Dear design team,

We build packaging and assembly machines and need an AC servo motor with a holding brake and an absolute encoder. It drives short indexing axes, some through oil-filled gearboxes. We expect to take 100,000 a year. It is a middle-priced product: cost matters, but not at the expense of reliability.

It runs from our 220 V class drive and must give 400 W: 1.27 N·m continuously at 3000 rpm in air of 40 °C, on 2.4 A. The peak is 4.45 N·m on 9.2 A for 2 s, and the top speed 7000 rpm. Insulation is to be class F. With power off, the brake must hold 1.27 N·m; the drive supplies 24 V to release it. The encoder needs 23 bits a turn and must keep counting turns from the drive's 3.6 V battery. It talks over RS-485 and has a 5 V supply.

The machine side is fixed: a 60 mm square flange, a 50 h7 pilot 3 mm high, and four 5.5 mm holes on a 70 mm circle. The shaft end is 14 h6, with its tip 30 mm in front of the mounting face, a 5 mm key and an M5 thread 8 mm deep. It carries 245 N across the shaft, 25 mm in front of the mounting face, and an outward pull of 74 N. Our fitters reach the four M5 cap screws from behind with a straight driver.

Behind the mounting face we have 135 mm of length and 68 mm of width. Nothing may stand more than 50 mm above the shaft's axis. Mass without cables is to stay under 1.7 kg. The power and encoder cables, each about 6 mm thick, must unplug at the motor and leave toward the shaft end.

The machines are washed down, so we need IP67 with the cables fitted, except at the shaft. Gearbox oil must stay out of the motor.

Regards,
Machine engineering

The designer's answer:

**What the axis asks of the motor**

At 3000 rpm, 1.27 N·m is 1.27 × 314 = 399 W, and 2.4 A must therefore make 0.53 N·m per ampere. The peak is 3.5 times the rated torque. The shaft load of 245 N acts in front of both bearings, so the front one carries more than the load itself. The flange fixes the outline at 60 mm. Length is the free dimension, and stator, brake and encoder share it.

**Dividing the length**

From the mounting face back come the front bearing (3.6 to 14.6 mm), the stator stack (18.5 to 55.25), the connection board with its lead guard (to 69), the brake (69.5 to 92.5), the rear bearing (95.5 to 103.5) and the encoder, ending at 119.8.

The brake could sit behind the rear bearing. That would put the encoder disc at least another 23 mm from its bearing, on an overhung shaft. Between the bearings, the brake leaves the disc 6 mm behind the rear bearing.

An extruded body with a separate front plate would add a joint and a seal. One A380 die casting holds the flange, pilot, front bearing seat and stator seat. It is painted, then turned and drilled. The wall is 2 mm at the stator and 1.7 mm at the rear mouth. Behind the flange its corners are relieved to a radius of 30.5 mm. A knurled M5 cap head of 8.72 mm on the 70 mm circle clears that by 35 − 30.5 − 4.36 = 0.14 mm, too little for casting and hole tolerances, so the relief must be deeper.

**Torque from a 56 mm stator**

The rotor is 34.8 mm across in a 35.6 mm bore, a gap of 0.4 mm. The stack is 105 sheets of 0.35 mm M270-35A, 36.75 mm long. Rated torque needs a gap shear of 1.27 / (2π × 0.0174² × 0.03675) = 18 kPa.

Surface magnets would hang on their glue at 7000 rpm, or need a retaining sleeve inside the 0.4 mm gap. Ten buried spoke magnets need none, and give each pole 2 × 7.6 = 15.2 mm of magnet for 10.9 mm of rotor surface. At 7000 rpm each 6.2 g magnet pulls outward with about 43 N, which the lips of its pocket hold along the stack, at about 10 MPa against a yield above 300.

Twelve tooth coils of 47 turns fill the slots until neighbours stand 0.7 mm apart, and two liner flaps take up most of that. A closed core would leave a winding needle no lane. The sheets are therefore stamped as a chain of teeth on rim hinges, opened out, wound, and rolled shut. The estimate is 1.34 N·m at 2.4 A and 4.6 N·m at 9.2 A in the gap, less about 0.06 N·m for friction and iron.

The stator is 0.08 mm over its 56 mm seat and is shrunk in. Aluminium grows away from steel by about 0.045 mm over 80 K, so the fit eases when hot. A 2 mm spring pin in a notch backs it up. Peak torque puts 4.45 / 0.0275 = 162 N on the pin, which bears 1.41 kN in single shear.

**Carrying the shaft**

The bearing centres are 90.4 mm apart, and the load acts 34.1 mm in front of the first. The front bearing takes 245 × 124.5 / 90.4 = 337 N and the rear one 92 N. The front is a 6202. With 110 N of preload its equivalent load is about 410 N; at a catalogue rating of about 7.6 kN that gives some 35,000 h at 3000 rpm. It also passes through the stator bore with 0.3 mm a side, so the whole rotor goes in from behind.

The rear 6001 is the fixed bearing, because the encoder disc stands next to it. The front one slides, and a wave washer pushes the rotor back with 110 N. Under the 74 N pull, 36 N still holds the rear bearing on its shoulder.

The shaft is C45, turned and ground. Bending on the 15 mm journal is 8.35 N·m / 331 mm³ = 25 MPa. With peak torque's 7 MPa of shear, and both tripled for notches, that makes 83 MPa; C45 endures about 250. A fluororubber lip seal runs on the same journal, open side outward against gearbox oil. At 7000 rpm it rubs at 5.5 m/s, which calls for 55 HRC, so the journal must still be hardened.

**Holding with the power off**

A bought spring-applied brake gives 1.5 N·m and draws 7.6 W at 24 V. Its disc slides on a keyed square hub of sintered steel. The sliding fit has 0.15 mm of play, so a held load can turn about 1.2° in all. It is a holding brake; the drive does the stopping.

**Reading the angle**

An encoder with its own bearings would need a coupling, and only 16 mm remains behind the rear bearing's shoulder. We use a bare glass disc on a turned hub and a sensor board on a moulded carrier, with 1.5 mm between disc and sensor. The disc is set true on the turning shaft and glued, and the remaining error is stored. A ring magnet and two latches count turns on the battery. The sensor chip alone would neither count turns without the drive's 5 V nor talk over RS-485. The latches, a microcontroller as their counter and a line driver therefore stand on the back of the 46 mm board, all rated 125 °C like the sensor chip. The latches sit 8 mm from the axis, a quarter turn apart. The magnet gives them an estimated 20 mT, and 5 mT switches them. At 7000 rpm they change 4 × 117 = 467 times a second, and they can follow 1000. At rest, latches and counter take 2 × 2 + 5 = 9 µA from the battery. Unplugging the encoder cable removes that battery, so the turn count must then be set again.

**Two plugs, their leads and the water**

Both plugs stand on top. Their outlets slant 25° and 15° to one side; a straight encoder cable would run into the power plug. Inserts, receptacles and hoods are moulded in PBT-GF30. In the power row the earth stands between the phases and the brake's pair, and its pin is 1 mm longer, so it makes first.

Phase and brake leads lie in separate parts of the channel formed by the PPS lead guard. The earth lead goes straight to a screw in the housing. Seven encoder wires make one lap round the board, so the cover can be held aside while they are plugged in.

The O-rings have 1 mm cord in 0.8 mm of room, and the plug gaskets go from 1.5 to 1.2 mm against solid feet. Each is squeezed by a fifth.

**Putting it together**

The wound stator drops into the heated housing, and its leads are drawn out through the window. The released brake is slid onto its hub in sight, then the shield's bearing is pressed on and the brake screwed to the shield. This group goes in from behind. Seal, power receptacle, encoder, cover and plugs follow. The encoder can be reached by removing the cover; the plugs come off with their own screws.

**Check against the brief**

- Rated power and torque: to be tested. The estimate leaves 1.28 N·m against 1.27, which is thin; if it falls short, the stack must grow.
- Peak torque: to be tested, estimated at 4.5 N·m. The power contacts are rated 7.5 A and see 9.2 A for 2 s; their maker must approve that, or they must be larger.
- 7000 rpm: to be tested. At an estimated 34 V per 1000 rpm the motor would make 238 V, so the drive must weaken the field; whether the buyer's can is still to be asked.
- Continuous duty at 40 °C: to be tested. The winding's hot spot is estimated at 135 to 145 °C and the encoder's room at 100 °C, with the sensor chip rated 125 °C.
- Class F: to be tested. The end insulators and guard are PPS. Ordinary polyester film is only class B (130 °C), below the winding's hot spot, so the slot liners are bought in a class F laminate of aramid and polyester. The laminate must be proved first, and so must the FR4 connection board beside the winding.
- Brake: met cold, 1.5 N·m rated against 1.27, released by 24 V; both are to be tested hot.
- Encoder: 23 bits met by the sensor chip. Turn counting, its battery current while the motor is hot, RS-485, supplies and accuracy: to be tested.
- Shaft loads: met, by the bearing, preload and bending figures above.
- Flange, pilot, holes, shaft end, key and thread: met as given. The 14 mm diameter runs only 24.8 mm back from the tip; behind that the shaft widens to 15 mm for the seal, so a coupling can't be pushed up to the flange. The buyer must say whether that suits.
- Driver access: met; a 4 mm hex driver passes the 6 mm groove under the encoder plug. The screw heads' clearance is open, as above.
- Length 119.8 mm of 135, width 60.1 mm of 68 over the rating label, height 45 mm of 50 above the axis, mass 1.48 kg of 1.7: all met.
- Cables: met; both unplug and leave forward at a slant. The encoder cable must be tied in, or it leaves the 68 mm width 48 mm behind the mounting face.
- IP67 and oil sealing: to be tested.
- Volume: casting, stamping and moulding suit 100,000 a year; the pace of winding and disc setting has to be worked out. Cost: not costed, but due before release.

design.py (build123d, millimetres) builds the pieces and their assembly, and ends with product, the parts list, where each made piece names the folder of its shop programs. Its other words: bodies: what moves as one, the first standing still; joins: how the copies of a body hold; joints: a tree, each at 0 in the pose drawn; cables: drawn only; order: each copy with the way it comes from, and how far; show: about six seconds of the product at work; stands: false if it is held, hung or bolted down; mounted: what a wall, door or bench holds; in_place: wound, tied or threaded where it sits; yearly: how many are made in a year; spec: the ratings, loads, sizes and flows of such a product; drives: what moves each axis; tools: tool points with their payload. Part 1 of 2:

FILE: design.py
"""400 W AC servo motor, 60 mm flange, with holding brake and absolute encoder.

Pieces of the motor are built with z along the shaft, from the mounting face to the rear, and y up.
Pieces of a plug are built with z up from the top of the body, and y to the rear.
"""

import math
from types import SimpleNamespace

from build123d import *


BASE, HANGING = (Align.CENTER, Align.CENTER, Align.MIN), (Align.CENTER, Align.CENTER, Align.MAX)
PITCH = {2: 0.4, 3: 0.5, 4: 0.7, 5: 0.8, 10: 1}  # of the threads, by diameter
LEAD_IN = 0.4

# Body
FRAME, BODY_L = 60, 119.8
HALF = FRAME / 2
LOBE_W, LOBE_LEAN, LOBE_R, RELIEF_R = 38.6, 2, 1.5, 30.5
CAST_DRAFT, CORE_DRAFT, CAST_FILLET = 1.5, 3, 0.8
CORNER_SCREW = (26.8, 16.3)  # out from the axis and along a lobe; shield screws at one corner, cover screws at the other

# Housing. Standard 60 mm servo flange: pilot 50 h7, four holes for M5 on a 70 mm circle
FLANGE_T, FLANGE_R, BOLT_CIRCLE, BOLT_D = 8, 4.5, 70, 5.5
PILOT_D, PILOT_H, PILOT_CHAMFER = 50, 3, 0.8
FLANGE_CHAMFER, BOLT_CHAMFER = 0.5, 0.3
HOUSING_L = 97
SEAL_D, SEAL_Z = 25, -2.7
SEAL_W, SEAL_STOP_D, WASHER_Z, WASHER_H = 4, 23, 2.1, 1.5
WAVE_WASHER = (34.6, 29, 0.5)  # its 110 N keep the rear bearing on its shoulder against the rated pull of 74 N
FRONT_BEARING, FRONT_SEAT_D = (15, 35, 11, 21.4), 35.01  # 6202 of class C3: bore, outside, width, inner ring; it slides in its seat, H7
FRONT_BEARING_Z = WASHER_Z + WASHER_H
FRONT_HUB_D, FRONT_HUB_Z, FRONT_FLOOR_Z, FRONT_FLOOR_D = 40, 11.3, 2.5, 52.4
RIBS, RIB_T, RIB_Z = 6, 1.6, 9
COIL_ROOM_D, COIL_ROOM_Z, STATOR_SEAT_D = 54.6, 12, 56
PASSAGE_D, MOUTH_D, MOUTH_L = 56.5, 56.6, 6
SHIELD_THREAD = (3, 7.5, 9)  # diameter, depth of the thread, depth of the drill

# Stator: 12 tooth segments on hinges at the rim. The stack is opened out straight to be wound, which leaves
# the needle a lane of 3 between full coils; it is then rolled shut, and the housing holds it so
SHEET_T, SHEETS, STACK_Z = 0.35, 105, 18.5
STACK_L = SHEET_T * SHEETS
STACK_END = STACK_Z + STACK_L
STATOR_D, STATOR_BORE = 56.08, 35.6  # a shrink fit in the housing; the front bearing passes the bore
TEETH, TOOTH_W, TOOTH_ROOT = 12, 5, 24.6
TOOTH_NECK, TIP_T, SLOT_MOUTH, SLOT_R = 19.1, 0.7, 2.2, 0.3
SLOT_ANGLE = 360 / TEETH
HINGE_T, HINGE_HOLE_D, JOINT_GAP = 0.5, 0.55, 0.02
HINGE_HOLE_R = (STATOR_D - HINGE_HOLE_D) / 2 - HINGE_T
JOINT_ANGLES, OPEN_JOINT = [(k + 0.5) * SLOT_ANGLE for k in range(TEETH)], 255  # the chain's two ends meet at the open joint
PEG_CIRCLE_R, PEG_D, PEG_HOLE_D, PEG_L = 25.6, 1, 1.2, 1.4
NOTCH_W, NOTCH_DEPTH, NOTCH_R = 2.2, 1.3, 0.2  # on top, for the pin
STATOR_PIN_D, STATOR_PIN_L, STATOR_PIN_AT = 2, 5, (0, -12)  # ISO 8752, driven in under the power plug
LINER_T, LINER_BEND_R, LINER_PLAY = 0.31, 0.25, 0.03
LINER_LAP, FLAP_END_R = 2.3, 18.8  # it laps each end insulator by this: 2.6 of creepage from the wire to the core
LINER_L = STACK_L + 2 * LINER_LAP
SADDLE_R = 0.8
SADDLE_H = LINER_LAP + SADDLE_R
INSULATOR_D, INSULATOR_H, INSULATOR_GAP, POST_W = 54, 5.1, 0.6, 3.2
CHEEK_AT, CHEEK_W, CHEEK_H = 17.9, 6.2, 5.6
TURNS, WIRE_D = 47, 0.475  # in six layers, which hold 49
COIL_FROM, COIL_TO, COIL_BUILD, COIL_GAP = 19.35, 24.2, 2.8, 0.35
TERMINAL_R, TERMINAL_D, TERMINAL_L = 25.85, 0.8, 6
TERMINAL_DEPTH, WRAP_H = 2.9, 1
RING_D, RING_BORE, RING_T, RING_HOLE_D, LEAD_HOLE_D = 54, 37.2, 1.6, 1.1, 1.3
RING_Z = STACK_END + INSULATOR_H + WRAP_H
LEAD_PAD_R, LEAD_PADS = 20.4, {"W": 285, "V": 315, "U": 345}  # over slots, where the joints stay clear of the coils' ends

# Lead guard: it covers the board and the coils' terminals, and with housing and brake shuts the leads in a channel
GUARD_D, GUARD_BORE, GUARD_T, GUARD_CHAMFER = 56, 36, 0.8, 1.2
GUARD_SKIRT, GUARD_FLOOR, GUARD_H = 6, 0.65, 6  # from the board's rear face
GUARD_HOLE_D, GUARD_WALLS = 1.8, (84, 0)  # the two walls part the brake's leads from the phases

# Rotor: 10 buried magnets that stand as spokes; 0.49 kg cm2 with the brake's hub and disc
ROTOR_D, ROTOR_BORE, POLES = 34.8, 16, 10
MAGNET, MAGNET_FROM, MAGNET_PLAY, POCKET_CORNER_R = (7.6, 3, 36.5), 9.2, 0.1, 0.15
BARRIER_D, BARRIER_R, POLE_GAP = 2.2, 10.3, 1.8
PLATE_D, PLATE_T = 34, 1.5

# Shaft. Output end 14 h6 with a 5 mm key to DIN 6885 and an M5 centre thread
SHAFT_D, SHAFT_OUT, SHOULDER_Z, TIP_THREAD = 14, 30, -4, (5, 8, 10)
KEY_W, KEY_L, KEY_DEPTH = 5, 16.5, 3
KEY_BACK, KEY_GRIP = 1, 0.02  # keyways P9
FRONT_JOURNAL_D, COLLAR_D, CORE_SEAT_D = 15.005, 19, 16.03  # the journal is 15 k5
NECK_D, REAR_JOURNAL_D = 15.8, 12.005  # the journal is 12 k5
COLLAR_Z, CORE_SEAT_Z, NECK_Z = FRONT_BEARING_Z + FRONT_BEARING[2], STACK_Z - PLATE_T, 58
BRAKE_SEAT_D, STUB_D, SHAFT_END, STUB_THREAD = 13.99, 7.99, 108.2, (4, 9, 10.5)

# Brake
BRAKE_D, BRAKE_L, BRAKE_BORE = 51, 23, 27
BRAKE_PLATE_T, BRAKE_DISC_T, ARMATURE_T = 2, 2.6, 3
BRAKE_DISC_D, BRAKE_PLAY = 40, 0.05
SPACER_D, SPACER_R = 4.4, 22.8
LEAD_BLOCK, LEAD_BLOCK_Z, LEAD_BLOCK_ANGLE = (6, 2.2, 5), 13, 35
HUB_Z, HUB_L, HUB_SQUARE = 68, 10, 22  # the disc passes over the circlip however its lugs stand
HUB_D, HUB_BORE, HUB_PLAY, HUB_LEAD_IN, PUNCH_LAND = 26, 14, 0.15, 1, 0.2
HUB_KEY_W, HUB_KEY_L, HUB_KEY_DEPTH, HUB_KEYWAY = 4, 8, 2.5, 1.8
SHAFT_CLIP = SimpleNamespace(t=1, groove=13.4, slot=1.1, b=2.1, lug=3.5, wide=3.4, hole=1.7, gap=3.3)  # DIN 471

# Rear shield
BRAKE_FACE_Z, BRAKE_PILOT_D, BRAKE_PILOT_H = 92.5, 34, 1.5
REAR_BEARING, REAR_BEARING_Z, REAR_SEAT_D = (12, 28, 8, 17.1), 95.5, 27.99  # 6001, the fixed one, in a seat M6; both fits take 7 of the 11 to 25 um of class C3
REAR_SHOULDER_Z = REAR_BEARING_Z + REAR_BEARING[2]
BORE_CLIP = SimpleNamespace(t=1.2, groove=29.4, slot=1.3, b=2.9, lug=4.8, hole=2, gap=5.4)  # DIN 472
ENCODER_FACE_Z, SHOULDER_BORE = 106.5, 24
SPIGOT_PLAY, CORD, GROOVE_W = 0.04, 1, 1.4
FRONT_RING_D, FRONT_GROOVE_Z, REAR_RING_D, REAR_GROOVE_Z = 55, 94, 52, 104
POCKET_D, POCKET_HUB_D, POCKET_Z = 48.8, 33.4, 95.5
PAD_H, PAD_W, BOSS_W = 1, 7, 5
INNER_SCREW_R, BRAKE_SCREW_ANGLE, CARRIER_SCREW_ANGLE = 20.5, 60, 0
CARRIER_THREAD, CLEAR_M3, CLEAR_M2 = (2, 5.2, 6), 3.4, 2.4

# Rear cover
COVER_Z = 103
COVER_WALL, COVER_MOUTH_D, COVER_MOUTH_L = 2, 53.6, 4
COVER_ROOM_D, CEILING = 52.6, 23.8
RELIEF_DEPTH, RELIEF_CORNER_R, COVER_EDGE_R = 4.3, 3.2, 0.6
LEDGE_X, LEDGE_Y, LEDGE_W, LEDGE_ROOT = 25.6, 26.6, 9, (20.6, 22)  # carries the left end of the encoder plug
DRIVER_WAY_D = 6  # under the ledge, in line with the mounting screw
CODE_LABEL, LABEL_T = (9.5, 9), 0.1
RATING_LABEL, RATING_LABEL_Z = (24, 44), 48  # on the left side

# Encoder
NOSE_D, DISC_SEAT_D, DISC_SEAT_T, DISC_Z = 16, 26, 0.9, 109.4
STUB_BORE, STUB_BORE_Z, CLEAR_M4 = 8, 108.6, 4.5
DISC_D, DISC_BORE, DISC_T = 28, 12, 1
DISC_PILOT_D, DISC_PILOT_H = 11.7, 1.2  # within this play the disc is set true by its track
TURN_MAGNET, MAGNET_PILOT_D, MAGNET_PILOT_H = (12, 8, 1.5), 7.95, 0.8
TURN_MAGNET_Z = DISC_Z + DISC_PILOT_H
HUB_SCREW_Z = TURN_MAGNET_Z + MAGNET_PILOT_H
CARRIER_D, CARRIER_BORE, CARRIER_WALL, CARRIER_FLOOR = 37.6, 21, 1.8, 1.2
CARRIER_H, CARRIER_SPIGOT_H, CARRIER_PLAY = 6.3, 1.5, 0.1
COLUMN_D, BOARD_PEG_D, BOARD_PEG_HOLE_D = 5, 1.3, 1.5
BOARD_PEG_R, BOARD_PEG_ANGLES = 17.9, (180, 300)
BOARD_D, BOARD_BORE, BOARD_T = 46, 9, 1.2
BOARD_Z = ENCODER_FACE_Z + CARRIER_H
SENSOR, SENSOR_AT = (5, 5, 0.9), (0, -11)
SOCKET, SOCKET_AT, HARNESS_PLUG, PLUG_IN = (9, 4.3, 2.9), (10, 12.5), (8, 5, 2.2), 3  # 7 ways at a pitch of 1
HARNESS_SLEEVE, HARNESS_SLEEVE_T = (9.3, 4.1, 4.4), 0.3
LATCH, LATCH_R = (2.4, 2.9, 1.1), 8  # two, a quarter turn apart, on the board's back
COUNTER, COUNTER_AT = (5, 5, 0.9), (-10, 0)
LINE_DRIVER, LINE_DRIVER_AT = (5, 6, 1.75), (9, -9)

# Plugs. Each is laid out about the middle of its contacts; a screw is x, y and the sides to which its recess opens
HOOD_WALL, HOOD_R, HOOD_EDGE_R, MOULD_DRAFT = 1.4, 2.5, 0.7, 1
RECESS_R, RECESS_WALL, SCREW_COLUMN_R = 2.25, 1.1, 2.8
FLUTES, FLUTE_PITCH, FLUTE_R, FLUTE_DEPTH, FLUTE_FROM = 3, 1.7, 0.6, 0.25, 1  # for grip, on the power hood's nose
GASKET_T, GASKET_SET = 1.5, 1.2  # free and squeezed
FOOT_D, HOOD_HOLE_D = 3.8, 2.2  # the gasket is a snug fit on the feet
COLLAR_OD, COLLAR_L = 11.6, 3
GLAND_THREAD, GLAND_L, GLAND_BORE = 10, 6, 6.6
UNDERCUT_D, UNDERCUT_L = 8.7, 1.5  # the thread is cut instead of moulded
NUT_D, NUT_L, NUT_LIP, NUT_HOLE = 12, 11, 1.5, 7.6
NUT_FLATS, NUT_FLATS_L, NUT_R, NUT_THREAD_L = 11, 5, 1, 7.5
GLAND_RING = (8.8, 6, 4.4)  # outside, bore, free length; squeezed to 3.5 it seals and grips a cable of 6
FIXING_T, SHROUD_T, PLUG_PLAY, KEY_CUT = 1.6, 0.9, 0.1, 0.9
SHROUD_LEAD_IN, NOSE_LEAD_IN, ENTRY_LEAD_IN = 0.5, 0.3, 0.25  # a plug finds its receptacle from 0.7 aside
INSERT_GAP, EAR_T, EAR_D, FIXING_EAR_D = 0.2, 1.2, 3.6, 4.4
HOOD_POST_D, HOOD_PEG_D, STAKE_D, STAKE_H = 2.6, 1.6, 2.6, 0.5
GRIP = 0.01  # on the plain shanks; the knurls of the terminal pins and the barbs of the contacts bite 0.1 a side more
CONTACT_D, CONTACT_L, CONTACT_TAIL, SLEEVE_D = 1, 10, 4, 1.5
SLEEVE_L, ENTRY_D, ENTRY_L = 5.6, 1.25, 0.6
BARB_D, TINE_SLOT = 1.7, 0.6  # an encoder socket is held by its collar alone, so that its tines have room to follow their pin
# Power contacts. The earth stands between the phases and the brake's pair, and its longer pin makes first and breaks last.
# In air, a phase is 3 from earth and from the housing, and 5.5 from the brake; every crimp lies in a well or channel of its own
POWER_WAYS = {"U": 7.9, "V": 4.4, "W": 0.9, "earth": -3.1, "brake +": -5.6, "brake -": -7.9}
POWER_PIN_L, EARTH_PIN_L, CRIMP_L, CRIMP_BORE = 6.1, 7.1, 2.4, 0.9
ELBOW_L, CHANNEL_W, COMB_L, COMB_GAP = 3.1, 1.55, 4.3, 0.1  # the cores leave their sockets level, toward the gland
# A power socket has no collar: it floats in its cavity and channel, and its pin centres it; a pip under the hood's ceiling shuts it in
SOCKET_BARREL_D, SOCKET_LEAD_IN, SOCKET_END_PLAY, PIP_D = 1.35, 0.1, 0.2, 1
EARTH_AT, EARTH_TURN, LOCK_WASHER = (8, -14.3), 65, (5.6, 3.6, 1)
LUG_D, LUG_T, LUG_L, BARREL_D, BARREL_L = 5, 0.5, 10, 2, 4  # DIN 46234 3-0.5
POWER = SimpleNamespace(
    at=(0, 63.9), left=-16.2, right=16.2, front=-18.9, back=4.6, top=14, nose=(4.5, 5), slant_from=4, slant=25, outlet=(7.8, 7.6),
    screws=[(13.5, 1.9, 1, 1), (-13.5, 1.9, -1, 1), (13.5, -7.4, 1, 0), (-13.5, -7.4, -1, -1)], recess=2.8, thread=(2, 3.4, 4),
    platform=2, contacts=[(x, 0) for x in POWER_WAYS.values()], block=(18.9, 3.1), floor=2.7, shroud=7.1, neck=4.3,
    boss=(19.1, 3.3, 2.1), window=(19.4, 3.5, 1.5), wall=7, fixings=[(-7.6, -5.1), (7.6, -5.1)], posts=[(-7.8, -8.9), (7.8, -8.9)])
ENCODER = SimpleNamespace(
    at=(-11, 113.5), left=-14.2, right=12.3, front=-7, back=5.3, top=15, nose=None, slant_from=2, slant=15, outlet=(6, 8.6),
    screws=[(9.7, -4.4, 1, -1), (-11.1, 2.7, -1, 1)], recess=4, thread=(2, 4.4, 5),
    platform=0, contacts=[(-3.6 + 1.2 * k, 1.05 if k % 2 else -1.05) for k in range(7)], block=(10.4, 5.2), floor=1.6, shroud=6.4, neck=4.8,
    boss=(9.9, 4.7, 2.4), window=(10.2, 5, 1), wall=10, fixings=[(8.3, 1)], posts=[(-7.7, -0.9), (7.7, 0.7)])

TOP = Plane((0, HALF, 0), x_dir=(-1, 0, 0), z_dir=(0, 1, 0))  # the top of the body, on which the plugs stand


def level(z):
    return Plane.XY.offset(z)


def slope(angle):
    return math.tan(math.radians(angle))


def polar(r, angle):
    return (r * math.cos(math.radians(angle)), r * math.sin(math.radians(angle)))


def corners(side):
    """The four screws at one corner of each lobe: side -1 the shield's, +1 the cover's."""
    out, along = CORNER_SCREW[0], side * CORNER_SCREW[1]
    return [(out, along), (-along, out), (-out, -along), (along, -out)]


def inner_screws(angle):
    return [polar(INNER_SCREW_R, angle + 120 * k) for k in range(3)]


def terminals():
    """Two pins to a tooth, evenly spaced."""
    return [polar(TERMINAL_R, SLOT_ANGLE * (k / 2 - 0.25)) for k in range(2 * TEETH)]


def lead_pads():
    return [polar(LEAD_PAD_R, angle) for angle in LEAD_PADS.values()]


def seat(plug, z=0):
    """A plug's own plane on top of the body."""
    return Plane(TOP.from_local_coords((*plug.at, z)), x_dir=TOP.x_dir, z_dir=TOP.z_dir)


def half_section(*points):
    """A section to revolve about z, from its corners as (radius, z)."""
    with BuildSketch(Plane.XZ) as section:
        with BuildLine():
            Polyline(*points, close=True)
        make_face()
    return section.sketch


def tapped(d, thread, depth):
    """A blind tapped hole that goes down from z = 0, with its drill's point."""
    core = (d - PITCH[d]) / 2
    with BuildPart() as hole:
        revolve(half_section((0, 0), (d / 2, 0), (d / 2, -thread), (core, -thread), (core, -depth), (0, -depth - core * slope(20))), Axis.Z)
    return hole.part


def drafted(sketch, plane, height, angle):
    """A sketch extruded from a plane, with walls that lean in by the angle (out, if it is negative)."""
    prisms = []
    for face in sketch.faces():
        with BuildPart() as prism:
            extrude(plane * face, height, dir=plane.z_dir)
            draft([f for f in prism.faces() if abs(f.normal_at().dot(plane.z_dir)) < 0.01], plane, angle)
        prisms.append(prism.solid())
    return Part(Compound(prisms).wrapped)


def ring(outside, bore, height):
    with BuildPart() as part:
        with BuildSketch():
            Circle(outside / 2)
            Circle(bore / 2, mode=Mode.SUBTRACT)
        extrude(amount=height)
    return part.part


# ---------------------------------------------------------------- castings

def outside_edges(core, mouth_z):
    """A core's outside edges below its mouth: they are the casting's inside corners."""
    normals = {}
    for face in core.faces():
        for edge in face.edges():
            normals.setdefault(edge, []).append(face.normal_at(edge @ 0.5))
    return [edge for edge, n in normals.items() if len(n) == 2 and (edge @ 0.5).Z < mouth_z - 0.1 and not core.is_inside(edge @ 0.5 + 0.05 * (n[0] - n[1]))]


def body_section():
    """Four lobes, with the corners relieved for the mounting screws."""
    root = LOBE_W / 2 + HALF / 2 * slope(LOBE_LEAN)
    with BuildSketch() as section:
        Circle(RELIEF_R)
        Rectangle(FRAME, FRAME, mode=Mode.INTERSECT)
        with PolarLocations(0, 4):
            Polygon((HALF / 2, -root), (HALF, -LOBE_W / 2), (HALF, LOBE_W / 2), (HALF / 2, root), align=None)
        fillet(section.vertices(), LOBE_R)
    return section.sketch


def window(plug, above=0):
    """The opening under a receptacle, narrowing inward."""
    mouth, depth = seat(plug, plug.platform + above), plug.wall + above
    with BuildPart() as opening:
        with BuildSketch(mouth):
            RectangleRounded(*plug.window)
        extrude(amount=-depth, taper=CORE_DRAFT)
    return opening.part


def housing_body():
    """Flange, body, pilot, and the platform that centres the power plug."""
    with BuildPart() as body:
        with BuildSketch():
            RectangleRounded(FRAME, FRAME, FLANGE_R)
        extrude(amount=FLANGE_T)
        chamfer(body.edges().group_by(Axis.Z)[0], FLANGE_CHAMFER)
        fillet(body.edges().group_by(Axis.Z)[-1], CAST_FILLET)
        extrude(level(HOUSING_L) * body_section(), FLANGE_T / 2 - HOUSING_L)
        revolve(half_section((0, 0), (0, -PILOT_H), (PILOT_D / 2 - PILOT_CHAMFER, -PILOT_H), (PILOT_D / 2, PILOT_CHAMFER - PILOT_H), (PILOT_D / 2, 0)), Axis.Z)
        extrude(seat(POWER) * hood_room(POWER, 2 * PLUG_PLAY), POWER.platform, taper=CORE_DRAFT)
    return body.part


def front_pocket_r():
    return FRONT_FLOOR_D / 2 + (FRONT_HUB_Z - FRONT_FLOOR_Z) * slope(CORE_DRAFT)


def front_pocket():
    """The ring pocket round the front hub, with its ribs."""
    lean = (FRONT_HUB_Z - FRONT_FLOOR_Z) * slope(CORE_DRAFT)
    inner, outer = FRONT_HUB_D / 2, FRONT_FLOOR_D / 2
    with BuildPart() as pocket:
        revolve(half_section((inner + lean, FRONT_FLOOR_Z), (outer, FRONT_FLOOR_Z), (outer + lean, FRONT_HUB_Z), (inner, FRONT_HUB_Z)), Axis.Z)
        with BuildSketch(level(RIB_Z)):
            with PolarLocations((inner + outer) / 2, RIBS):
                Rectangle(outer - inner + 4, RIB_T)
        extrude(amount=FRONT_FLOOR_Z - RIB_Z - 1, taper=-CORE_DRAFT, mode=Mode.SUBTRACT)
        fillet(outside_edges(pocket.part, FRONT_HUB_Z), CAST_FILLET)
    return pocket.part


def stator_bore():
    """Mouth, passage, stator seat and the room for the coils' ends, from the rear, as (radius, z)."""
    mouth, passage, seat_r, room = (d / 2 for d in (MOUTH_D, PASSAGE_D, STATOR_SEAT_D, COIL_ROOM_D))
    mouth_z = HOUSING_L - MOUTH_L
    return [(mouth + 0.3, HOUSING_L), (mouth, HOUSING_L - 0.8), (mouth, mouth_z), (passage, mouth_z - 1), (passage, STACK_END + 1.25),
            (seat_r, STACK_END + 0.25), (seat_r, STACK_Z), (room, STACK_Z), (room, COIL_ROOM_Z)]


def make_housing():
    seal, stop, bearing = SEAL_D / 2, SEAL_STOP_D / 2, FRONT_SEAT_D / 2
    with BuildPart() as housing:
        add(housing_body())
        add(front_pocket(), mode=Mode.SUBTRACT)
        revolve(half_section((0, HOUSING_L), *stator_bore(), (front_pocket_r(), COIL_ROOM_Z), (front_pocket_r(), FRONT_HUB_Z), (0, FRONT_HUB_Z)), Axis.Z, mode=Mode.SUBTRACT)
        # seal seat and bearing seat
        revolve(half_section(
            (0, -PILOT_H), (seal + 0.3, -PILOT_H), (seal, 0.6 - PILOT_H), (seal, SEAL_Z + SEAL_W), (stop, SEAL_Z + SEAL_W), (stop, WASHER_Z),
            (bearing, WASHER_Z), (bearing, FRONT_HUB_Z - LEAD_IN), (bearing + LEAD_IN, FRONT_HUB_Z), (0, FRONT_HUB_Z)), Axis.Z, mode=Mode.SUBTRACT)
        add(window(POWER), mode=Mode.SUBTRACT)
        # holes
        with PolarLocations(BOLT_CIRCLE / 2, 4, 45):
            Cylinder(BOLT_D / 2, FLANGE_T, align=BASE, mode=Mode.SUBTRACT)
            Cone(BOLT_D / 2 + BOLT_CHAMFER, BOLT_D / 2, BOLT_CHAMFER, align=BASE, mode=Mode.SUBTRACT)
        with Locations(level(HOUSING_L)), Locations(*corners(-1)):
            add(tapped(*SHIELD_THREAD), mode=Mode.SUBTRACT)
        with Locations(seat(POWER)), Locations(*[s[:2] for s in POWER.screws]):
            add(tapped(*POWER.thread), mode=Mode.SUBTRACT)
        with Locations(seat(POWER, POWER.platform - POWER.wall)):
            with Locations(*POWER.fixings):
                Cylinder(2 / 2, POWER.wall, align=BASE, mode=Mode.SUBTRACT)  # M2
            with Locations(EARTH_AT):
                Cylinder(3 / 2, POWER.wall, align=BASE, mode=Mode.SUBTRACT)  # M3
            with Locations(STATOR_PIN_AT):
                Cylinder(STATOR_PIN_D / 2, POWER.wall, align=BASE, mode=Mode.SUBTRACT)
    return housing.part


def shield_front():
    """The turned outline from the brake's pilot to the rim, as (radius, z)."""
    spigot, nose = (MOUTH_D - SPIGOT_PLAY) / 2, BRAKE_FACE_Z - BRAKE_PILOT_H
    pilot = (BRAKE_PILOT_D - SPIGOT_PLAY) / 2
    return [(pilot - LEAD_IN, nose), (pilot, nose + LEAD_IN), (pilot, BRAKE_FACE_Z), (spigot - LEAD_IN, BRAKE_FACE_Z), (spigot, BRAKE_FACE_Z + LEAD_IN), (spigot, HOUSING_L)]


def shield_rear():
    spigot = (COVER_MOUTH_D - SPIGOT_PLAY) / 2
    return [(spigot - 0.3, ENCODER_FACE_Z), (spigot, ENCODER_FACE_Z - 0.3), (spigot, COVER_Z)]


def shield_bore():
    nose, bore = BRAKE_FACE_Z - BRAKE_PILOT_H, REAR_SEAT_D / 2
    return [(bore + LEAD_IN, nose), (bore, nose + LEAD_IN), (bore, REAR_SHOULDER_Z), (SHOULDER_BORE / 2, REAR_SHOULDER_Z), (SHOULDER_BORE / 2, ENCODER_FACE_Z)]


def shield_pocket(above=0):
    """The ring pocket, bridged by three bosses for the encoder and three pads for the brake's screws."""
    face = ENCODER_FACE_Z + above
    floor, mouth = ((ENCODER_FACE_Z - z) * slope(CORE_DRAFT) for z in (POCKET_Z, face))
    with BuildPart() as pocket:
        revolve(half_section((POCKET_HUB_D / 2 + floor, POCKET_Z), (POCKET_D / 2 - floor, POCKET_Z), (POCKET_D / 2 - mouth, face), (POCKET_HUB_D / 2 + mouth, face)), Axis.Z)
        for top, width, angle in ((face, BOSS_W + 2 * mouth, CARRIER_SCREW_ANGLE), (POCKET_Z + PAD_H, PAD_W, BRAKE_SCREW_ANGLE)):
            with BuildSketch(level(top)):
                with PolarLocations(INNER_SCREW_R, 3, angle):
                    Rectangle(12, width)
            extrude(amount=POCKET_Z - top - 1, taper=-CORE_DRAFT, mode=Mode.SUBTRACT)
        fillet(outside_edges(pocket.part, face), CAST_FILLET)
    return pocket.part


def make_rear_shield():
    nose = BRAKE_FACE_Z - BRAKE_PILOT_H
    with BuildPart() as shield:
        extrude(level(HOUSING_L) * body_section(), COVER_Z - HOUSING_L, taper=CAST_DRAFT)
        revolve(half_section((0, nose), *shield_front(), (0, HOUSING_L)), Axis.Z)
        revolve(half_section((0, ENCODER_FACE_Z), *shield_rear(), (0, COVER_Z)), Axis.Z)
        add(shield_pocket(), mode=Mode.SUBTRACT)
        # bearing seat and grooves
        revolve(half_section((0, nose), *shield_bore(), (0, ENCODER_FACE_Z)), Axis.Z, mode=Mode.SUBTRACT)
        with Locations(level(REAR_BEARING_Z - BORE_CLIP.slot)):
            Cylinder(BORE_CLIP.groove / 2, BORE_CLIP.slot, align=BASE, mode=Mode.SUBTRACT)
        for root, z in ((FRONT_RING_D, FRONT_GROOVE_Z), (REAR_RING_D, REAR_GROOVE_Z)):
            with Locations(level(z)):
                add(ring(FRAME, root, GROOVE_W), mode=Mode.SUBTRACT)
        # holes
        with Locations(level(HOUSING_L)):
            with Locations(*corners(-1)):
                Cylinder(CLEAR_M3 / 2, COVER_Z - HOUSING_L, align=BASE, mode=Mode.SUBTRACT)
            with Locations(*corners(1)):
                Cylinder(3 / 2, COVER_Z - HOUSING_L, align=BASE, mode=Mode.SUBTRACT)  # M3
        with Locations(level(BRAKE_FACE_Z)), Locations(*inner_screws(BRAKE_SCREW_ANGLE)):
            Cylinder(CLEAR_M3 / 2, POCKET_Z + PAD_H - BRAKE_FACE_Z, align=BASE, mode=Mode.SUBTRACT)
        with Locations(level(ENCODER_FACE_Z)), Locations(*inner_screws(CARRIER_SCREW_ANGLE)):
            add(tapped(*CARRIER_THREAD), mode=Mode.SUBTRACT)
    return shield.part


def screw_reliefs(side):
    """Pockets at one corner of each lobe, open to both its faces."""
    size = 2 * RELIEF_CORNER_R + 4
    with BuildSketch() as reliefs:
        with PolarLocations(0, 4), Locations((CORNER_SCREW[0] + 2, side * (CORNER_SCREW[1] + 2))):
            RectangleRounded(size, size, RELIEF_CORNER_R)
    return reliefs.sketch


def cover_body():
    depth, crown = BODY_L - COVER_Z, HALF - RELIEF_DEPTH * slope(CAST_DRAFT)
    with BuildPart() as body:
        add(drafted(body_section(), level(COVER_Z), depth, CAST_DRAFT))
        fillet(body.edges().group_by(Axis.Z)[-1], COVER_EDGE_R)
        # pockets over the shield's screws, and for the cover's own
        add(drafted(screw_reliefs(-1), level(COVER_Z), RELIEF_DEPTH, CORE_DRAFT), mode=Mode.SUBTRACT)
        add(drafted(screw_reliefs(1), level(BODY_L - RELIEF_DEPTH), RELIEF_DEPTH, -CORE_DRAFT), mode=Mode.SUBTRACT)
        # ledge and flat pad for the encoder plug; a straight driver passes under the ledge
        with BuildSketch() as ledge:
            Polygon((LEDGE_X - LEDGE_W, LEDGE_ROOT[1]), LEDGE_ROOT, (LEDGE_ROOT[0], LEDGE_Y), (LEDGE_X, LEDGE_Y), (LEDGE_X, crown), (LEDGE_X - LEDGE_W, crown), align=None)
            with Locations(polar(BOLT_CIRCLE / 2, 45)):
                Circle(DRIVER_WAY_D / 2, mode=Mode.SUBTRACT)
        add(drafted(ledge.sketch, level(COVER_Z + RELIEF_DEPTH), depth - RELIEF_DEPTH - COVER_EDGE_R, CAST_DRAFT))
        add(drafted(hood_outline(ENCODER), seat(ENCODER, -1), 1, 0.5))
    return body.part


def cover_hollow():
    room_z = COVER_Z + COVER_MOUTH_L
    with BuildSketch() as room:
        Circle(COVER_ROOM_D / 2)
        with Locations((0, CEILING)):
            Rectangle(FRAME, HALF, align=(Align.CENTER, Align.MIN), mode=Mode.SUBTRACT)  # the wall is thicker under the plug
        fillet(room.vertices(), 3)
    with BuildPart() as hollow:
        add(drafted(room.sketch, level(room_z), BODY_L - COVER_WALL - room_z, CORE_DRAFT))
        fillet(hollow.edges().group_by(Axis.Z)[-1], 0.8)
    return hollow.part


def make_rear_cover():
    depth, mouth, room_z = BODY_L - COVER_Z, COVER_MOUTH_D / 2, COVER_Z + COVER_MOUTH_L
    with BuildPart() as cover:
        add(cover_body())
        revolve(half_section((0, COVER_Z), (mouth + 0.3, COVER_Z), (mouth, COVER_Z + 0.8), (mouth, room_z), (0, room_z)), Axis.Z, mode=Mode.SUBTRACT)
        add(cover_hollow(), mode=Mode.SUBTRACT)
        add(window(ENCODER), mode=Mode.SUBTRACT)
        # holes
        with Locations(level(COVER_Z)), Locations(*corners(1)):
            Cylinder(CLEAR_M3 / 2, depth, align=BASE, mode=Mode.SUBTRACT)
        with Locations(seat(ENCODER)), Locations(*[s[:2] for s in ENCODER.screws], *ENCODER.fixings):
            add(tapped(*ENCODER.thread), mode=Mode.SUBTRACT)
    return cover.part


# ---------------------------------------------------------------- stator

def slot_flank():
    """Half a slot beside the tooth on +x: tip corner, neck, root, and the middle of the slot's back."""
    tip_r = STATOR_BORE / 2 + TIP_T
    tip = polar(tip_r, SLOT_ANGLE / 2 - math.degrees(math.asin(SLOT_MOUTH / 2 / tip_r)))
    return [tip, (TOOTH_NECK, TOOTH_W / 2), (TOOTH_ROOT, TOOTH_W / 2), (TOOTH_ROOT, TOOTH_ROOT * slope(SLOT_ANGLE / 2))]


def slot_outline():
    """A whole slot, about +x, from one tip corner round to the other."""
    half = [Vector(p).rotate(Axis.Z, -SLOT_ANGLE / 2) for p in slot_flank()]
    return [(p.X, p.Y) for p in half] + [(p.X, -p.Y) for p in half[-2::-1]]


def make_stator_lamination():
    mouth = STATOR_BORE / 2 - 1
    with BuildSketch() as slot:
        Polygon((mouth, -SLOT_MOUTH / 2), *slot_outline(), (mouth, SLOT_MOUTH / 2), align=None)
        fillet(slot.vertices().sort_by(Axis.X)[-3:], SLOT_R)
        # the yoke is sheared through behind each slot, up to the hinge
        with Locations((HINGE_HOLE_R, 0)):
            Rectangle(HINGE_HOLE_R - TOOTH_ROOT, JOINT_GAP, align=(Align.MAX, Align.CENTER))
            Circle(HINGE_HOLE_D / 2)
    with BuildPart() as lamination:
        with BuildSketch():
            Circle(STATOR_D / 2)
            Circle(STATOR_BORE / 2, mode=Mode.SUBTRACT)
            with PolarLocations(0, TEETH, SLOT_ANGLE / 2):
                add(slot.sketch, mode=Mode.SUBTRACT)
            with PolarLocations(STATOR_D / 2, 1, OPEN_JOINT):
                Rectangle(2 * HINGE_T + HINGE_HOLE_D, HINGE_HOLE_D, mode=Mode.SUBTRACT)  # here the hinge is punched away
            with PolarLocations(PEG_CIRCLE_R, TEETH):
                Circle(PEG_HOLE_D / 2, mode=Mode.SUBTRACT)
            with Locations((0, STATOR_D / 2)):
                RectangleRounded(NOTCH_W, 2 * NOTCH_DEPTH, NOTCH_R, mode=Mode.SUBTRACT)  # the pin in it takes the torque if heat eases the shrink fit
        extrude(amount=SHEET_T)
    return lamination.part


def beside_joint(x, gap):
    """The y at x that lies so far from the middle of the slot beside the tooth on +x."""
    return x * slope(SLOT_ANGLE / 2) - gap / math.cos(math.radians(SLOT_ANGLE / 2))


def liner_outline():
    """A liner's outside: across the slot's mouth, along the tooth and the yoke, and back as a flap over the coil."""
    tip, neck, root, _ = slot_flank()
    lip = Vector(tip) + (Vector(tip) - Vector(neck)).normalized() * (SLOT_MOUTH / 2 - LINER_PLAY)
    flap = polar(FLAP_END_R, SLOT_ANGLE / 2)[0]
    return [(lip.X, lip.Y), neck, root, (TOOTH_ROOT, beside_joint(TOOTH_ROOT, LINER_PLAY)), (flap, beside_joint(flap, LINER_PLAY))]


def make_slot_liner():
    """One on each flank of a tooth. Its flap stands open for winding, and then parts the coil from its neighbour."""
    with BuildPart() as liner:
        with BuildLine() as path:
            FilletPolyline(*liner_outline(), radius=LINER_BEND_R + LINER_T)
        with BuildSketch(Plane(path.wire() @ 0, x_dir=(0, 0, 1), z_dir=path.wire() % 0)):
            Rectangle(LINER_L, LINER_T, align=(Align.CENTER, Align.MAX))
        sweep(path=path.wire())
    return liner.part


def make_end_insulator():
    """It lies on the end of the tooth on +x at z = 0, and has the tooth's outline, so that the liners run on past the stack."""
    tip, neck, _, _ = slot_flank()
    cheek_x = neck[0] + (tip[0] - neck[0]) * (CHEEK_W / 2 - neck[1]) / (tip[1] - neck[1])
    cheek = [(CHEEK_AT, CHEEK_W / 2), (cheek_x, CHEEK_W / 2), neck]
    wall = [(x, beside_joint(x, INSULATOR_GAP / 2)) for x in (TOOTH_ROOT, INSULATOR_D / 2)]
    with BuildPart() as insulator:
        with BuildSketch(Plane.YZ.offset(CHEEK_AT + 0.5)) as saddle:
            Rectangle(TOOTH_W, SADDLE_H, align=(Align.CENTER, Align.MIN))
            fillet(saddle.vertices().group_by(Axis.Y)[-1], SADDLE_R)
        extrude(amount=TOOTH_ROOT - CHEEK_AT)
        # the cheek that keeps the coil off the rotor
        with BuildSketch():
            Polygon(*[(x, -y) for x, y in cheek], *cheek[::-1], align=None)
        extrude(amount=CHEEK_H, taper=MOULD_DRAFT / 2)
        # the wall on the yoke, with a post for the connection board
        with BuildSketch():
            Polygon(*[(x, -y) for x, y in wall], *wall[::-1], align=None)
            Circle(INSULATOR_D / 2, mode=Mode.INTERSECT)
        extrude(amount=INSULATOR_H, taper=MOULD_DRAFT / 2)
        with BuildSketch(level(INSULATOR_H)), Locations((TERMINAL_R, 0)):
            Rectangle(POST_W / 2, POST_W)
        extrude(amount=WRAP_H, taper=MOULD_DRAFT)
        with Locations((PEG_CIRCLE_R, 0, 0)):
            Cone(PEG_D / 2 - 0.1, PEG_D / 2, PEG_L, align=HANGING)
        with Locations(level(INSULATOR_H - TERMINAL_DEPTH)), Locations(*terminals()[:2]):
            Cylinder((TERMINAL_D - GRIP) / 2, TERMINAL_DEPTH, align=BASE, mode=Mode.SUBTRACT)
    return insulator.part


def make_coil():
    """The coil round the tooth on +x, with both ends wrapped on their pins."""
    # its turns are drawn as one body
    width, span, wrap_z = TOOTH_W + 2 * LINER_T, STACK_L + 2 * SADDLE_H, STACK_L + INSULATOR_H
    room = beside_joint(COIL_TO, COIL_GAP) - width / 2
    back = Plane((COIL_TO, 0, STACK_L / 2), x_dir=(0, -1, 0), z_dir=(-1, 0, 0))
    with BuildPart() as coil:
        for build, taper, mode in ((room, SLOT_ANGLE / 2, Mode.ADD), (COIL_BUILD, 0, Mode.INTERSECT), (0, 0, Mode.SUBTRACT)):
            with BuildSketch(back):
                RectangleRounded(width + 2 * build, span + 2 * build, SADDLE_R + build)
            extrude(amount=COIL_TO - COIL_FROM, taper=taper, mode=mode)
        for x, y in terminals()[:2]:
            with BuildSketch(Plane.YZ.offset(COIL_TO - 1)), Locations((y, wrap_z + 0.7 * WIRE_D)):
                Circle(WIRE_D / 2)
            extrude(amount=x - (TERMINAL_D + WIRE_D) / 2 - COIL_TO + 1)
            with Locations((x, y, wrap_z + 0.05)):
                add(ring(TERMINAL_D + 2 * WIRE_D, TERMINAL_D, WRAP_H - 0.15))
    return coil.part


def pin(d, length):
    with BuildPart() as part:
        Cylinder(d / 2, length, align=BASE)
        chamfer(part.edges().filter_by(GeomType.CIRCLE), d / 5)
    return part.part


def make_terminal_pin():
    return pin(TERMINAL_D, TERMINAL_L)


def make_connection_board():
    with BuildPart() as board:
        with BuildSketch():
            Circle(RING_D / 2)
            Circle(RING_BORE / 2, mode=Mode.SUBTRACT)
            with Locations(*terminals()):
                Circle(RING_HOLE_D / 2, mode=Mode.SUBTRACT)
            with Locations(*lead_pads()):
                Circle(LEAD_HOLE_D / 2, mode=Mode.SUBTRACT)
        extrude(amount=RING_T)
    return board.part


def guard_inside():
    """From the skirt's edge over the board and up the bore, as (radius, z)."""
    lean, bore = slope(MOULD_DRAFT / 2), GUARD_BORE / 2
    skirt, corner = GUARD_D / 2 - GUARD_T, GUARD_CHAMFER - GUARD_T * (1 - slope(22.5))
    top = skirt - (GUARD_SKIRT + GUARD_FLOOR) * lean
    return [(skirt, -GUARD_SKIRT), (top, GUARD_FLOOR - corner), (top - corner, GUARD_FLOOR), (bore + GUARD_T + 0.2, GUARD_FLOOR), (bore + GUARD_T + 0.1, 0),
            (bore, 0), (bore - GUARD_H * lean, GUARD_H)]


def make_lead_guard():
    """It stands on the connection board at z = 0: a skirt round the terminals, a floor over them, and a tube round the shaft."""
    lean, floor = slope(MOULD_DRAFT / 2), GUARD_FLOOR + GUARD_T
    rim, tube = GUARD_D / 2 - (GUARD_SKIRT + floor) * lean, GUARD_BORE / 2 + GUARD_T
    with BuildPart() as guard:
        revolve(half_section(*guard_inside(), (tube, GUARD_H), (tube + GUARD_H * lean, floor), (rim - GUARD_CHAMFER, floor), (rim, floor - GUARD_CHAMFER),
                             (GUARD_D / 2, -GUARD_SKIRT)), Axis.Z)
        for angle in GUARD_WALLS:
            with BuildSketch(level(floor)), PolarLocations(tube - GUARD_T / 2, 1, angle):
                Rectangle(rim - GUARD_CHAMFER - tube + GUARD_T / 4, GUARD_T + 0.2, align=(Align.MIN, Align.CENTER))
            extrude(amount=GUARD_H - floor, taper=MOULD_DRAFT)
        with Locations(*lead_pads()):
            Cylinder(GUARD_HOLE_D / 2, floor, align=BASE, mode=Mode.SUBTRACT)
    return guard.part


# ---------------------------------------------------------------- rotor

def shaft_outline():
    """From the tip to the rear end, as (radius, z)."""
    tip, front, seat_r, neck, brake, rear, stub = (d / 2 for d in (SHAFT_D, FRONT_JOURNAL_D, CORE_SEAT_D, NECK_D, BRAKE_SEAT_D, REAR_JOURNAL_D, STUB_D))
    step_z = REAR_SHOULDER_Z - 0.3  # short of the bearing's face, so that the encoder hub clamps the ring
    return [(tip - 0.5, -SHAFT_OUT), (tip, 0.5 - SHAFT_OUT), (tip, SHOULDER_Z - 1.2), (front, SHOULDER_Z), (front, COLLAR_Z), (COLLAR_D / 2, COLLAR_Z),
            (COLLAR_D / 2, CORE_SEAT_Z), (seat_r, CORE_SEAT_Z), (seat_r, NECK_Z), (neck, NECK_Z + 0.6), (neck, HUB_Z), (brake, HUB_Z),
            (brake, REAR_BEARING_Z - 0.2), (brake - 0.2, REAR_BEARING_Z), (rear, REAR_BEARING_Z), (rear, step_z - LEAD_IN), (rear - LEAD_IN, step_z), (stub, step_z),
            (stub, SHAFT_END - LEAD_IN), (stub - LEAD_IN, SHAFT_END)]


def make_shaft():
    keyway_end = KEY_BACK + KEY_L - SHAFT_OUT
    with BuildPart() as shaft:
        revolve(half_section((0, -SHAFT_OUT), *shaft_outline(), (0, SHAFT_END)), Axis.Z)
        with Locations(level(HUB_Z + HUB_L)):
            add(ring(COLLAR_D, SHAFT_CLIP.groove, SHAFT_CLIP.slot), mode=Mode.SUBTRACT)
        # keyways: the output one is open to the tip
        with BuildSketch(Plane.YZ.offset(SHAFT_D / 2 - KEY_DEPTH)), Locations((0, keyway_end - KEY_L)):
            SlotOverall(2 * KEY_L, KEY_W - KEY_GRIP, rotation=90)
        with BuildSketch(Plane.YZ.offset(SHAFT_D / 2 - HUB_KEY_DEPTH)), Locations((0, HUB_Z + HUB_L / 2)):
            SlotOverall(HUB_KEY_L, HUB_KEY_W - KEY_GRIP, rotation=90)
        extrude(amount=KEY_W, mode=Mode.SUBTRACT)
        # a tapped centre hole at each end
        for end, thread in ((Plane((0, 0, -SHAFT_OUT), z_dir=(0, 0, -1)), TIP_THREAD), (level(SHAFT_END), STUB_THREAD)):
            with Locations(end):
                add(tapped(*thread), mode=Mode.SUBTRACT)
                mouth = thread[0] / 2 + 0.3
                Cone(0, mouth, mouth / slope(30), align=HANGING, mode=Mode.SUBTRACT)
    return shaft.part


def make_rotor_lamination():
    with BuildPart() as lamination:
        with BuildSketch():
            Circle(ROTOR_D / 2)
            Circle(ROTOR_BORE / 2, mode=Mode.SUBTRACT)
            with PolarLocations(MAGNET_FROM + MAGNET[0] / 2, POLES):
                RectangleRounded(MAGNET[0] + MAGNET_PLAY, MAGNET[1] + MAGNET_PLAY, POCKET_CORNER_R, mode=Mode.SUBTRACT)
            with PolarLocations(BARRIER_R, POLES, 180 / POLES):
                Circle(BARRIER_D / 2, mode=Mode.SUBTRACT)  # keeps the flux from closing through the hub
            with PolarLocations(ROTOR_D / 2, POLES):
                Rectangle(2, POLE_GAP, mode=Mode.SUBTRACT)  # and over the magnets' ends; two lips hold each magnet
        extrude(amount=SHEET_T)
    return lamination.part


def make_magnet():
    """Magnetised across its thickness; neighbours turn like poles to each other."""
    with BuildPart() as magnet:
        Box(*MAGNET, align=BASE)
    return magnet.part


def make_rotor_end_plate():
    return ring(PLATE_D, ROTOR_BORE, PLATE_T)


def make_output_key():
    """DIN 6885 form AB: one round end. It lies on z = 0, its square end at x = 0."""
    with BuildPart() as key:
        with BuildSketch():
            SlotOverall(2 * KEY_L, KEY_W)
            Rectangle(KEY_L, KEY_W, align=(Align.MAX, Align.CENTER), mode=Mode.SUBTRACT)
        extrude(amount=KEY_W)
        chamfer(key.edges().group_by(Axis.Z)[0] + key.edges().group_by(Axis.Z)[-1], 0.3)
    return key.part


def make_hub_key():
    with BuildPart() as key:
        with BuildSketch():
            SlotOverall(HUB_KEY_L, HUB_KEY_W)
        extrude(amount=HUB_KEY_W)
        chamfer(key.edges().group_by(Axis.Z)[0] + key.edges().group_by(Axis.Z)[-1], 0.2)
    return key.part


def hub_square(play=0):
    with BuildSketch() as square:
        Rectangle(HUB_SQUARE + 2 * play, HUB_SQUARE + 2 * play, rotation=45)
        Circle(HUB_D / 2 + play, mode=Mode.INTERSECT)
    return square.sketch


def hub_bore(d):
    with BuildSketch() as bore:
        Circle(d / 2)
        Rectangle(HUB_BORE / 2 + HUB_KEYWAY, HUB_KEY_W + 0.02, align=(Align.MIN, Align.CENTER))
    return bore.sketch


def make_brake_hub():
    with BuildPart() as hub:
        extrude(hub_square(), HUB_L - HUB_LEAD_IN)
        extrude(level(HUB_L - HUB_LEAD_IN) * hub_square(-PUNCH_LAND), HUB_LEAD_IN, taper=45)
        extrude(hub_bore(HUB_BORE), HUB_L, mode=Mode.SUBTRACT)
    return hub.part


def hub_pilots():
    """The encoder hub's rear: the magnet's pilot and the disc's, as (radius, z)."""
    magnet, disc = MAGNET_PILOT_D / 2, DISC_PILOT_D / 2
    return [(magnet - 0.3, HUB_SCREW_Z), (magnet, HUB_SCREW_Z - 0.3), (magnet, TURN_MAGNET_Z), (disc - 0.3, TURN_MAGNET_Z), (disc, TURN_MAGNET_Z - 0.3), (disc, DISC_Z)]


def make_encoder_hub():
    seat_z = DISC_Z - DISC_SEAT_T
    with BuildPart() as hub:
        revolve(half_section(
            (STUB_BORE / 2 + 0.3, REAR_SHOULDER_Z), (NOSE_D / 2 - 0.3, REAR_SHOULDER_Z), (NOSE_D / 2, REAR_SHOULDER_Z + 0.3), (NOSE_D / 2, seat_z), (DISC_SEAT_D / 2, seat_z),
            (DISC_SEAT_D / 2, DISC_Z), *hub_pilots()[::-1], (CLEAR_M4 / 2, HUB_SCREW_Z),
            (CLEAR_M4 / 2, STUB_BORE_Z), (STUB_BORE / 2, STUB_BORE_Z), (STUB_BORE / 2, REAR_SHOULDER_Z + 0.3)), Axis.Z)
    return hub.part


def make_turn_magnet():
    """Two latches on the board count its turns while the battery feeds."""
    return ring(*TURN_MAGNET)


def make_code_disc():
    return ring(DISC_D, DISC_BORE, DISC_T)

# ---------------------------------------------------------------- brake and encoder

def make_brake_body():
    """End plate, spacers, armature and coil pot of the bought brake, from its front face."""
    armature_z = BRAKE_PLATE_T + BRAKE_DISC_T
    pot_z = armature_z + ARMATURE_T + 0.15  # the air gap, with the brake applied
    with BuildPart() as brake:
        add(ring(BRAKE_D, BRAKE_BORE, BRAKE_PLATE_T))
        with Locations(level(armature_z)):
            add(ring(BRAKE_D, BRAKE_BORE, ARMATURE_T))
        with Locations(level(pot_z)):
            add(ring(BRAKE_D, BRAKE_BORE, BRAKE_L - pot_z))
        with PolarLocations(SPACER_R, 3, LEAD_BLOCK_ANGLE):
            Cylinder(SPACER_D / 2, pot_z, align=BASE)  # the leads run over one, which keeps them off the disc
        with Locations(level(LEAD_BLOCK_Z)), PolarLocations(BRAKE_D / 2, 1, LEAD_BLOCK_ANGLE):
            Box(2 * LEAD_BLOCK[1], LEAD_BLOCK[0], LEAD_BLOCK[2], align=BASE)  # where the two leads come out
        with Locations(level(BRAKE_L)):
            Cylinder(BRAKE_PILOT_D / 2, 2 * (BRAKE_PILOT_H + 0.3), mode=Mode.SUBTRACT)
            with Locations(*inner_screws(BRAKE_SCREW_ANGLE)):
                add(tapped(*SHIELD_THREAD), mode=Mode.SUBTRACT)
    return brake.part


def make_brake_disc():
    with BuildPart() as disc:
        Cylinder(BRAKE_DISC_D / 2, BRAKE_DISC_T - 2 * BRAKE_PLAY, align=BASE)
        extrude(hub_square(HUB_PLAY / 2), BRAKE_DISC_T, mode=Mode.SUBTRACT)
    return disc.part


def make_encoder_carrier():
    with BuildPart() as carrier:
        with BuildSketch():
            Circle(CARRIER_D / 2)
        extrude(amount=CARRIER_H, taper=MOULD_DRAFT)
        with BuildSketch(), Locations(*inner_screws(CARRIER_SCREW_ANGLE)):
            Circle(COLUMN_D / 2)
        extrude(amount=CARRIER_H, taper=MOULD_DRAFT)
        with BuildPart(mode=Mode.SUBTRACT) as room:
            with BuildSketch(level(CARRIER_FLOOR)):
                Circle(CARRIER_D / 2 - CARRIER_WALL)
            extrude(amount=CARRIER_H, taper=-MOULD_DRAFT)
            fillet(room.edges().group_by(Axis.Z)[0], CARRIER_FLOOR / 2)
        # the spigot in the shield puts the sensor over its track
        spigot = (SHOULDER_BORE - CARRIER_PLAY) / 2
        revolve(half_section((0, 0), (spigot, 0), (spigot, 0.3 - CARRIER_SPIGOT_H), (spigot - 0.3, -CARRIER_SPIGOT_H), (0, -CARRIER_SPIGOT_H)), Axis.Z)
        with BuildSketch(level(-CARRIER_SPIGOT_H)):
            Circle(CARRIER_BORE / 2)
        extrude(amount=CARRIER_H, taper=-MOULD_DRAFT, mode=Mode.SUBTRACT)
        with Locations(level(CARRIER_H)), Locations(*[polar(BOARD_PEG_R, a) for a in BOARD_PEG_ANGLES]):
            Cone(BOARD_PEG_D / 2, BOARD_PEG_D / 2 - 0.05, BOARD_T, align=BASE)
        with Locations(*inner_screws(CARRIER_SCREW_ANGLE)):
            Cylinder(CLEAR_M2 / 2, CARRIER_H, align=BASE, mode=Mode.SUBTRACT)
    return carrier.part


def make_encoder_board():
    with BuildPart() as board:
        with BuildSketch():
            Circle(BOARD_D / 2)
            Circle(BOARD_BORE / 2, mode=Mode.SUBTRACT)
            with Locations(*inner_screws(CARRIER_SCREW_ANGLE)):
                Circle(CLEAR_M2 / 2, mode=Mode.SUBTRACT)
            with Locations(*[polar(BOARD_PEG_R, a) for a in BOARD_PEG_ANGLES]):
                Circle(BOARD_PEG_HOLE_D / 2, mode=Mode.SUBTRACT)
        extrude(amount=BOARD_T)
    return board.part


def make_optical_sensor():
    with BuildPart() as sensor:
        Box(*SENSOR, align=HANGING)
    return sensor.part


def chip(size):
    """It stands on the board's back."""
    with BuildPart() as package:
        Box(*size, align=BASE)
    return package.part


def make_turn_latch():
    return chip(LATCH)


def make_turn_counter():
    return chip(COUNTER)


def make_line_driver():
    return chip(LINE_DRIVER)


def harness_plug(length, grip=0):
    """A keyed plug that lies along y, on the middle of the socket's height."""
    with BuildPart() as plug:
        Box(HARNESS_PLUG[0] - grip, length, HARNESS_PLUG[2], align=(Align.CENTER, Align.MIN, Align.CENTER))
        chamfer(plug.edges().filter_by(Axis.Y).group_by(Axis.Z)[-1], 0.6)
    return plug.part


def make_harness_plug():
    return harness_plug(HARNESS_PLUG[1])


def make_harness_sleeve():
    """It lies flat round the encoder's solder joints, and keeps the wires off the window's edge."""
    with BuildPart() as sleeve:
        with BuildSketch():
            RectangleRounded(*HARNESS_SLEEVE[:2], 1)
            RectangleRounded(*[size - 2 * HARNESS_SLEEVE_T for size in HARNESS_SLEEVE[:2]], 1 - HARNESS_SLEEVE_T, mode=Mode.SUBTRACT)
        extrude(amount=-HARNESS_SLEEVE[2])
    return sleeve.part


def make_harness_socket():
    with BuildPart() as socket:
        Box(*SOCKET, align=BASE)
        with Locations((0, SOCKET[1] / 2 - PLUG_IN, SOCKET[2] / 2)):
            add(harness_plug(PLUG_IN, 4 * GRIP), mode=Mode.SUBTRACT)
    return socket.part


# ---------------------------------------------------------------- plugs

def hood_outline(plug):
    left_end = plug.front + (plug.slant_from - plug.left) * slope(plug.slant)
    nose = [(plug.right - plug.nose[0], plug.front), (plug.right, plug.front + plug.nose[1])] if plug.nose else [(plug.right, plug.front)]
    with BuildSketch() as outline:
        Polygon((plug.slant_from, plug.front), *nose, (plug.right, plug.back), (plug.left, plug.back), (plug.left, left_end), align=None)
        fillet(outline.vertices(), HOOD_R)
    return outline.sketch


def hood_room(plug, play=0):
    """What the hood's wall and screw columns leave free."""
    with BuildSketch() as room:
        add(hood_outline(plug))
        offset(amount=-HOOD_WALL - play)
        with Locations(*[s[:2] for s in plug.screws]):
            Circle(SCREW_COLUMN_R + play, mode=Mode.SUBTRACT)
        sharp = [v for v in room.vertices() if any(abs((Vector(v) - Vector(s[:2])).length - SCREW_COLUMN_R - play) < 1e-4 for s in plug.screws)]
        fillet(sharp, 0.6 - play)
    return room.sketch


def recesses(plug, r):
    """Room for the screw heads, open to the sides."""
    with BuildSketch() as pockets:
        for x, y, to_x, to_y in plug.screws:
            with Locations((x + 3 * to_x, y + 3 * to_y)):
                RectangleRounded(2 * r + 6 * abs(to_x), 2 * r + 6 * abs(to_y), r - 0.15)
    return pockets.sketch


def outlet(plug, z=0):
    """The gland's plane on the slanted wall; z points out along the cable."""
    along, height = plug.outlet
    x, y = polar(along, 180 - plug.slant)
    return Plane((plug.slant_from + x, plug.front + y, height), x_dir=(*polar(1, -plug.slant), 0), z_dir=(*polar(1, 270 - plug.slant), 0)).offset(z)


def hood_cavity(plug):
    """The inside of a hood, up from its rim, which has a lead-in."""
    ceiling, step = plug.top - HOOD_WALL, plug.top - plug.recess - RECESS_WALL
    with BuildPart() as cavity:
        add(drafted(hood_room(plug), level(GASKET_SET), ceiling - GASKET_SET, MOULD_DRAFT))
        add(drafted(hood_room(plug, -LEAD_IN), level(GASKET_SET), LEAD_IN + 0.05, 45))
        add(drafted(recesses(plug, RECESS_R + RECESS_WALL), level(step), ceiling - step, -MOULD_DRAFT), mode=Mode.SUBTRACT)
    return cavity.part


def insert_z(plug):
    """An insert's nose stops just short of the receptacle's floor."""
    return plug.platform + plug.floor + INSERT_GAP


def hood(plug, undercut=True, staked=True):
    shoulder, gland_end = insert_z(plug) + plug.neck + EAR_T, COLLAR_L + GLAND_L
    head_d, head_h = (STAKE_D, STAKE_H) if staked else (HOOD_PEG_D, STAKE_H * (STAKE_D / HOOD_PEG_D) ** 2)
    with BuildPart() as shell:
        extrude(level(GASKET_SET) * hood_outline(plug), plug.top - GASKET_SET, taper=MOULD_DRAFT)
        fillet(shell.edges().group_by(Axis.Z)[-1], HOOD_EDGE_R)
        if plug.nose:
            middle, along = (plug.right - plug.nose[0] / 2, plug.front + plug.nose[1] / 2, GASKET_SET), math.degrees(math.atan2(plug.nose[1], plug.nose[0]))
            with Locations(Pos(middle) * Rot(0, 0, along) * Rot(-MOULD_DRAFT, 0, 0) * Pos(0, FLUTE_DEPTH - FLUTE_R, FLUTE_FROM)), GridLocations(FLUTE_PITCH, 0, FLUTES, 1):
                Cylinder(FLUTE_R, plug.top, align=BASE, mode=Mode.SUBTRACT)
        # collar and M10 x 1 gland thread
        with BuildPart(mode=Mode.PRIVATE) as gland:
            revolve(half_section((0, -1.2), (COLLAR_OD / 2, -1.2), (COLLAR_OD / 2 - 0.1, COLLAR_L), (GLAND_THREAD / 2, COLLAR_L), (GLAND_THREAD / 2, gland_end - 0.6),
                                 (GLAND_THREAD / 2 - 0.6, gland_end), (0, gland_end)), Axis.Z)
            if undercut:
                with Locations(level(COLLAR_L)):
                    add(ring(COLLAR_OD, UNDERCUT_D, UNDERCUT_L), mode=Mode.SUBTRACT)
        with Locations(outlet(plug)):
            add(gland.part)
        add(hood_cavity(plug), mode=Mode.SUBTRACT)
        with Locations(outlet(plug, -2)):
            Cone(GLAND_BORE / 2 - 0.2, GLAND_BORE / 2, gland_end + 2, align=BASE, mode=Mode.SUBTRACT)
        # the posts whose pegs are staked hot over the insert's ears
        with Locations(level(shoulder)), Locations(*plug.posts):
            Cone(HOOD_POST_D / 2 - 0.1, HOOD_POST_D / 2, plug.top - shoulder - 0.5, align=BASE)
            Cylinder(HOOD_PEG_D / 2, EAR_T, align=HANGING)
            with Locations((0, 0, -EAR_T)):
                Cylinder(head_d / 2, head_h, align=HANGING)
        if plug is POWER:  # the pips take the push of the pins on the sockets
            pip_z = shoulder + SLEEVE_D + SOCKET_END_PLAY
            with Locations(level(pip_z)), Locations(*plug.contacts):
                Cone(PIP_D / 2 - 0.05, PIP_D / 2, plug.top - HOOD_WALL - pip_z, align=BASE)
        if plug is ENCODER:  # a web ties the left post to its screw's column
            with BuildSketch(level(shoulder)):
                with BuildLine() as web:
                    Line(plug.posts[0], plug.screws[1][:2])
                SlotArc(web.line.edge(), HOOD_POST_D - 0.4)
            extrude(amount=plug.top - shoulder - 0.5, taper=-MOULD_DRAFT)
        # screws; under each a foot stands on the body through the gasket
        add(drafted(recesses(plug, RECESS_R), level(plug.top - plug.recess), plug.recess, -MOULD_DRAFT), mode=Mode.SUBTRACT)
        with Locations(*[s[:2] for s in plug.screws]):
            Cylinder(FOOT_D / 2, GASKET_SET, align=BASE)
            Cone(HOOD_HOLE_D / 2, HOOD_HOLE_D / 2 + 0.13, plug.top, align=BASE, mode=Mode.SUBTRACT)
    return shell.part


def gasket(plug):
    with BuildPart() as part:
        with BuildSketch():
            add(hood_outline(plug))
            add(hood_room(plug), mode=Mode.SUBTRACT)
            with Locations(*[s[:2] for s in plug.screws]):
                Circle(FOOT_D / 2, mode=Mode.SUBTRACT)
        extrude(amount=GASKET_T)
    return part.part
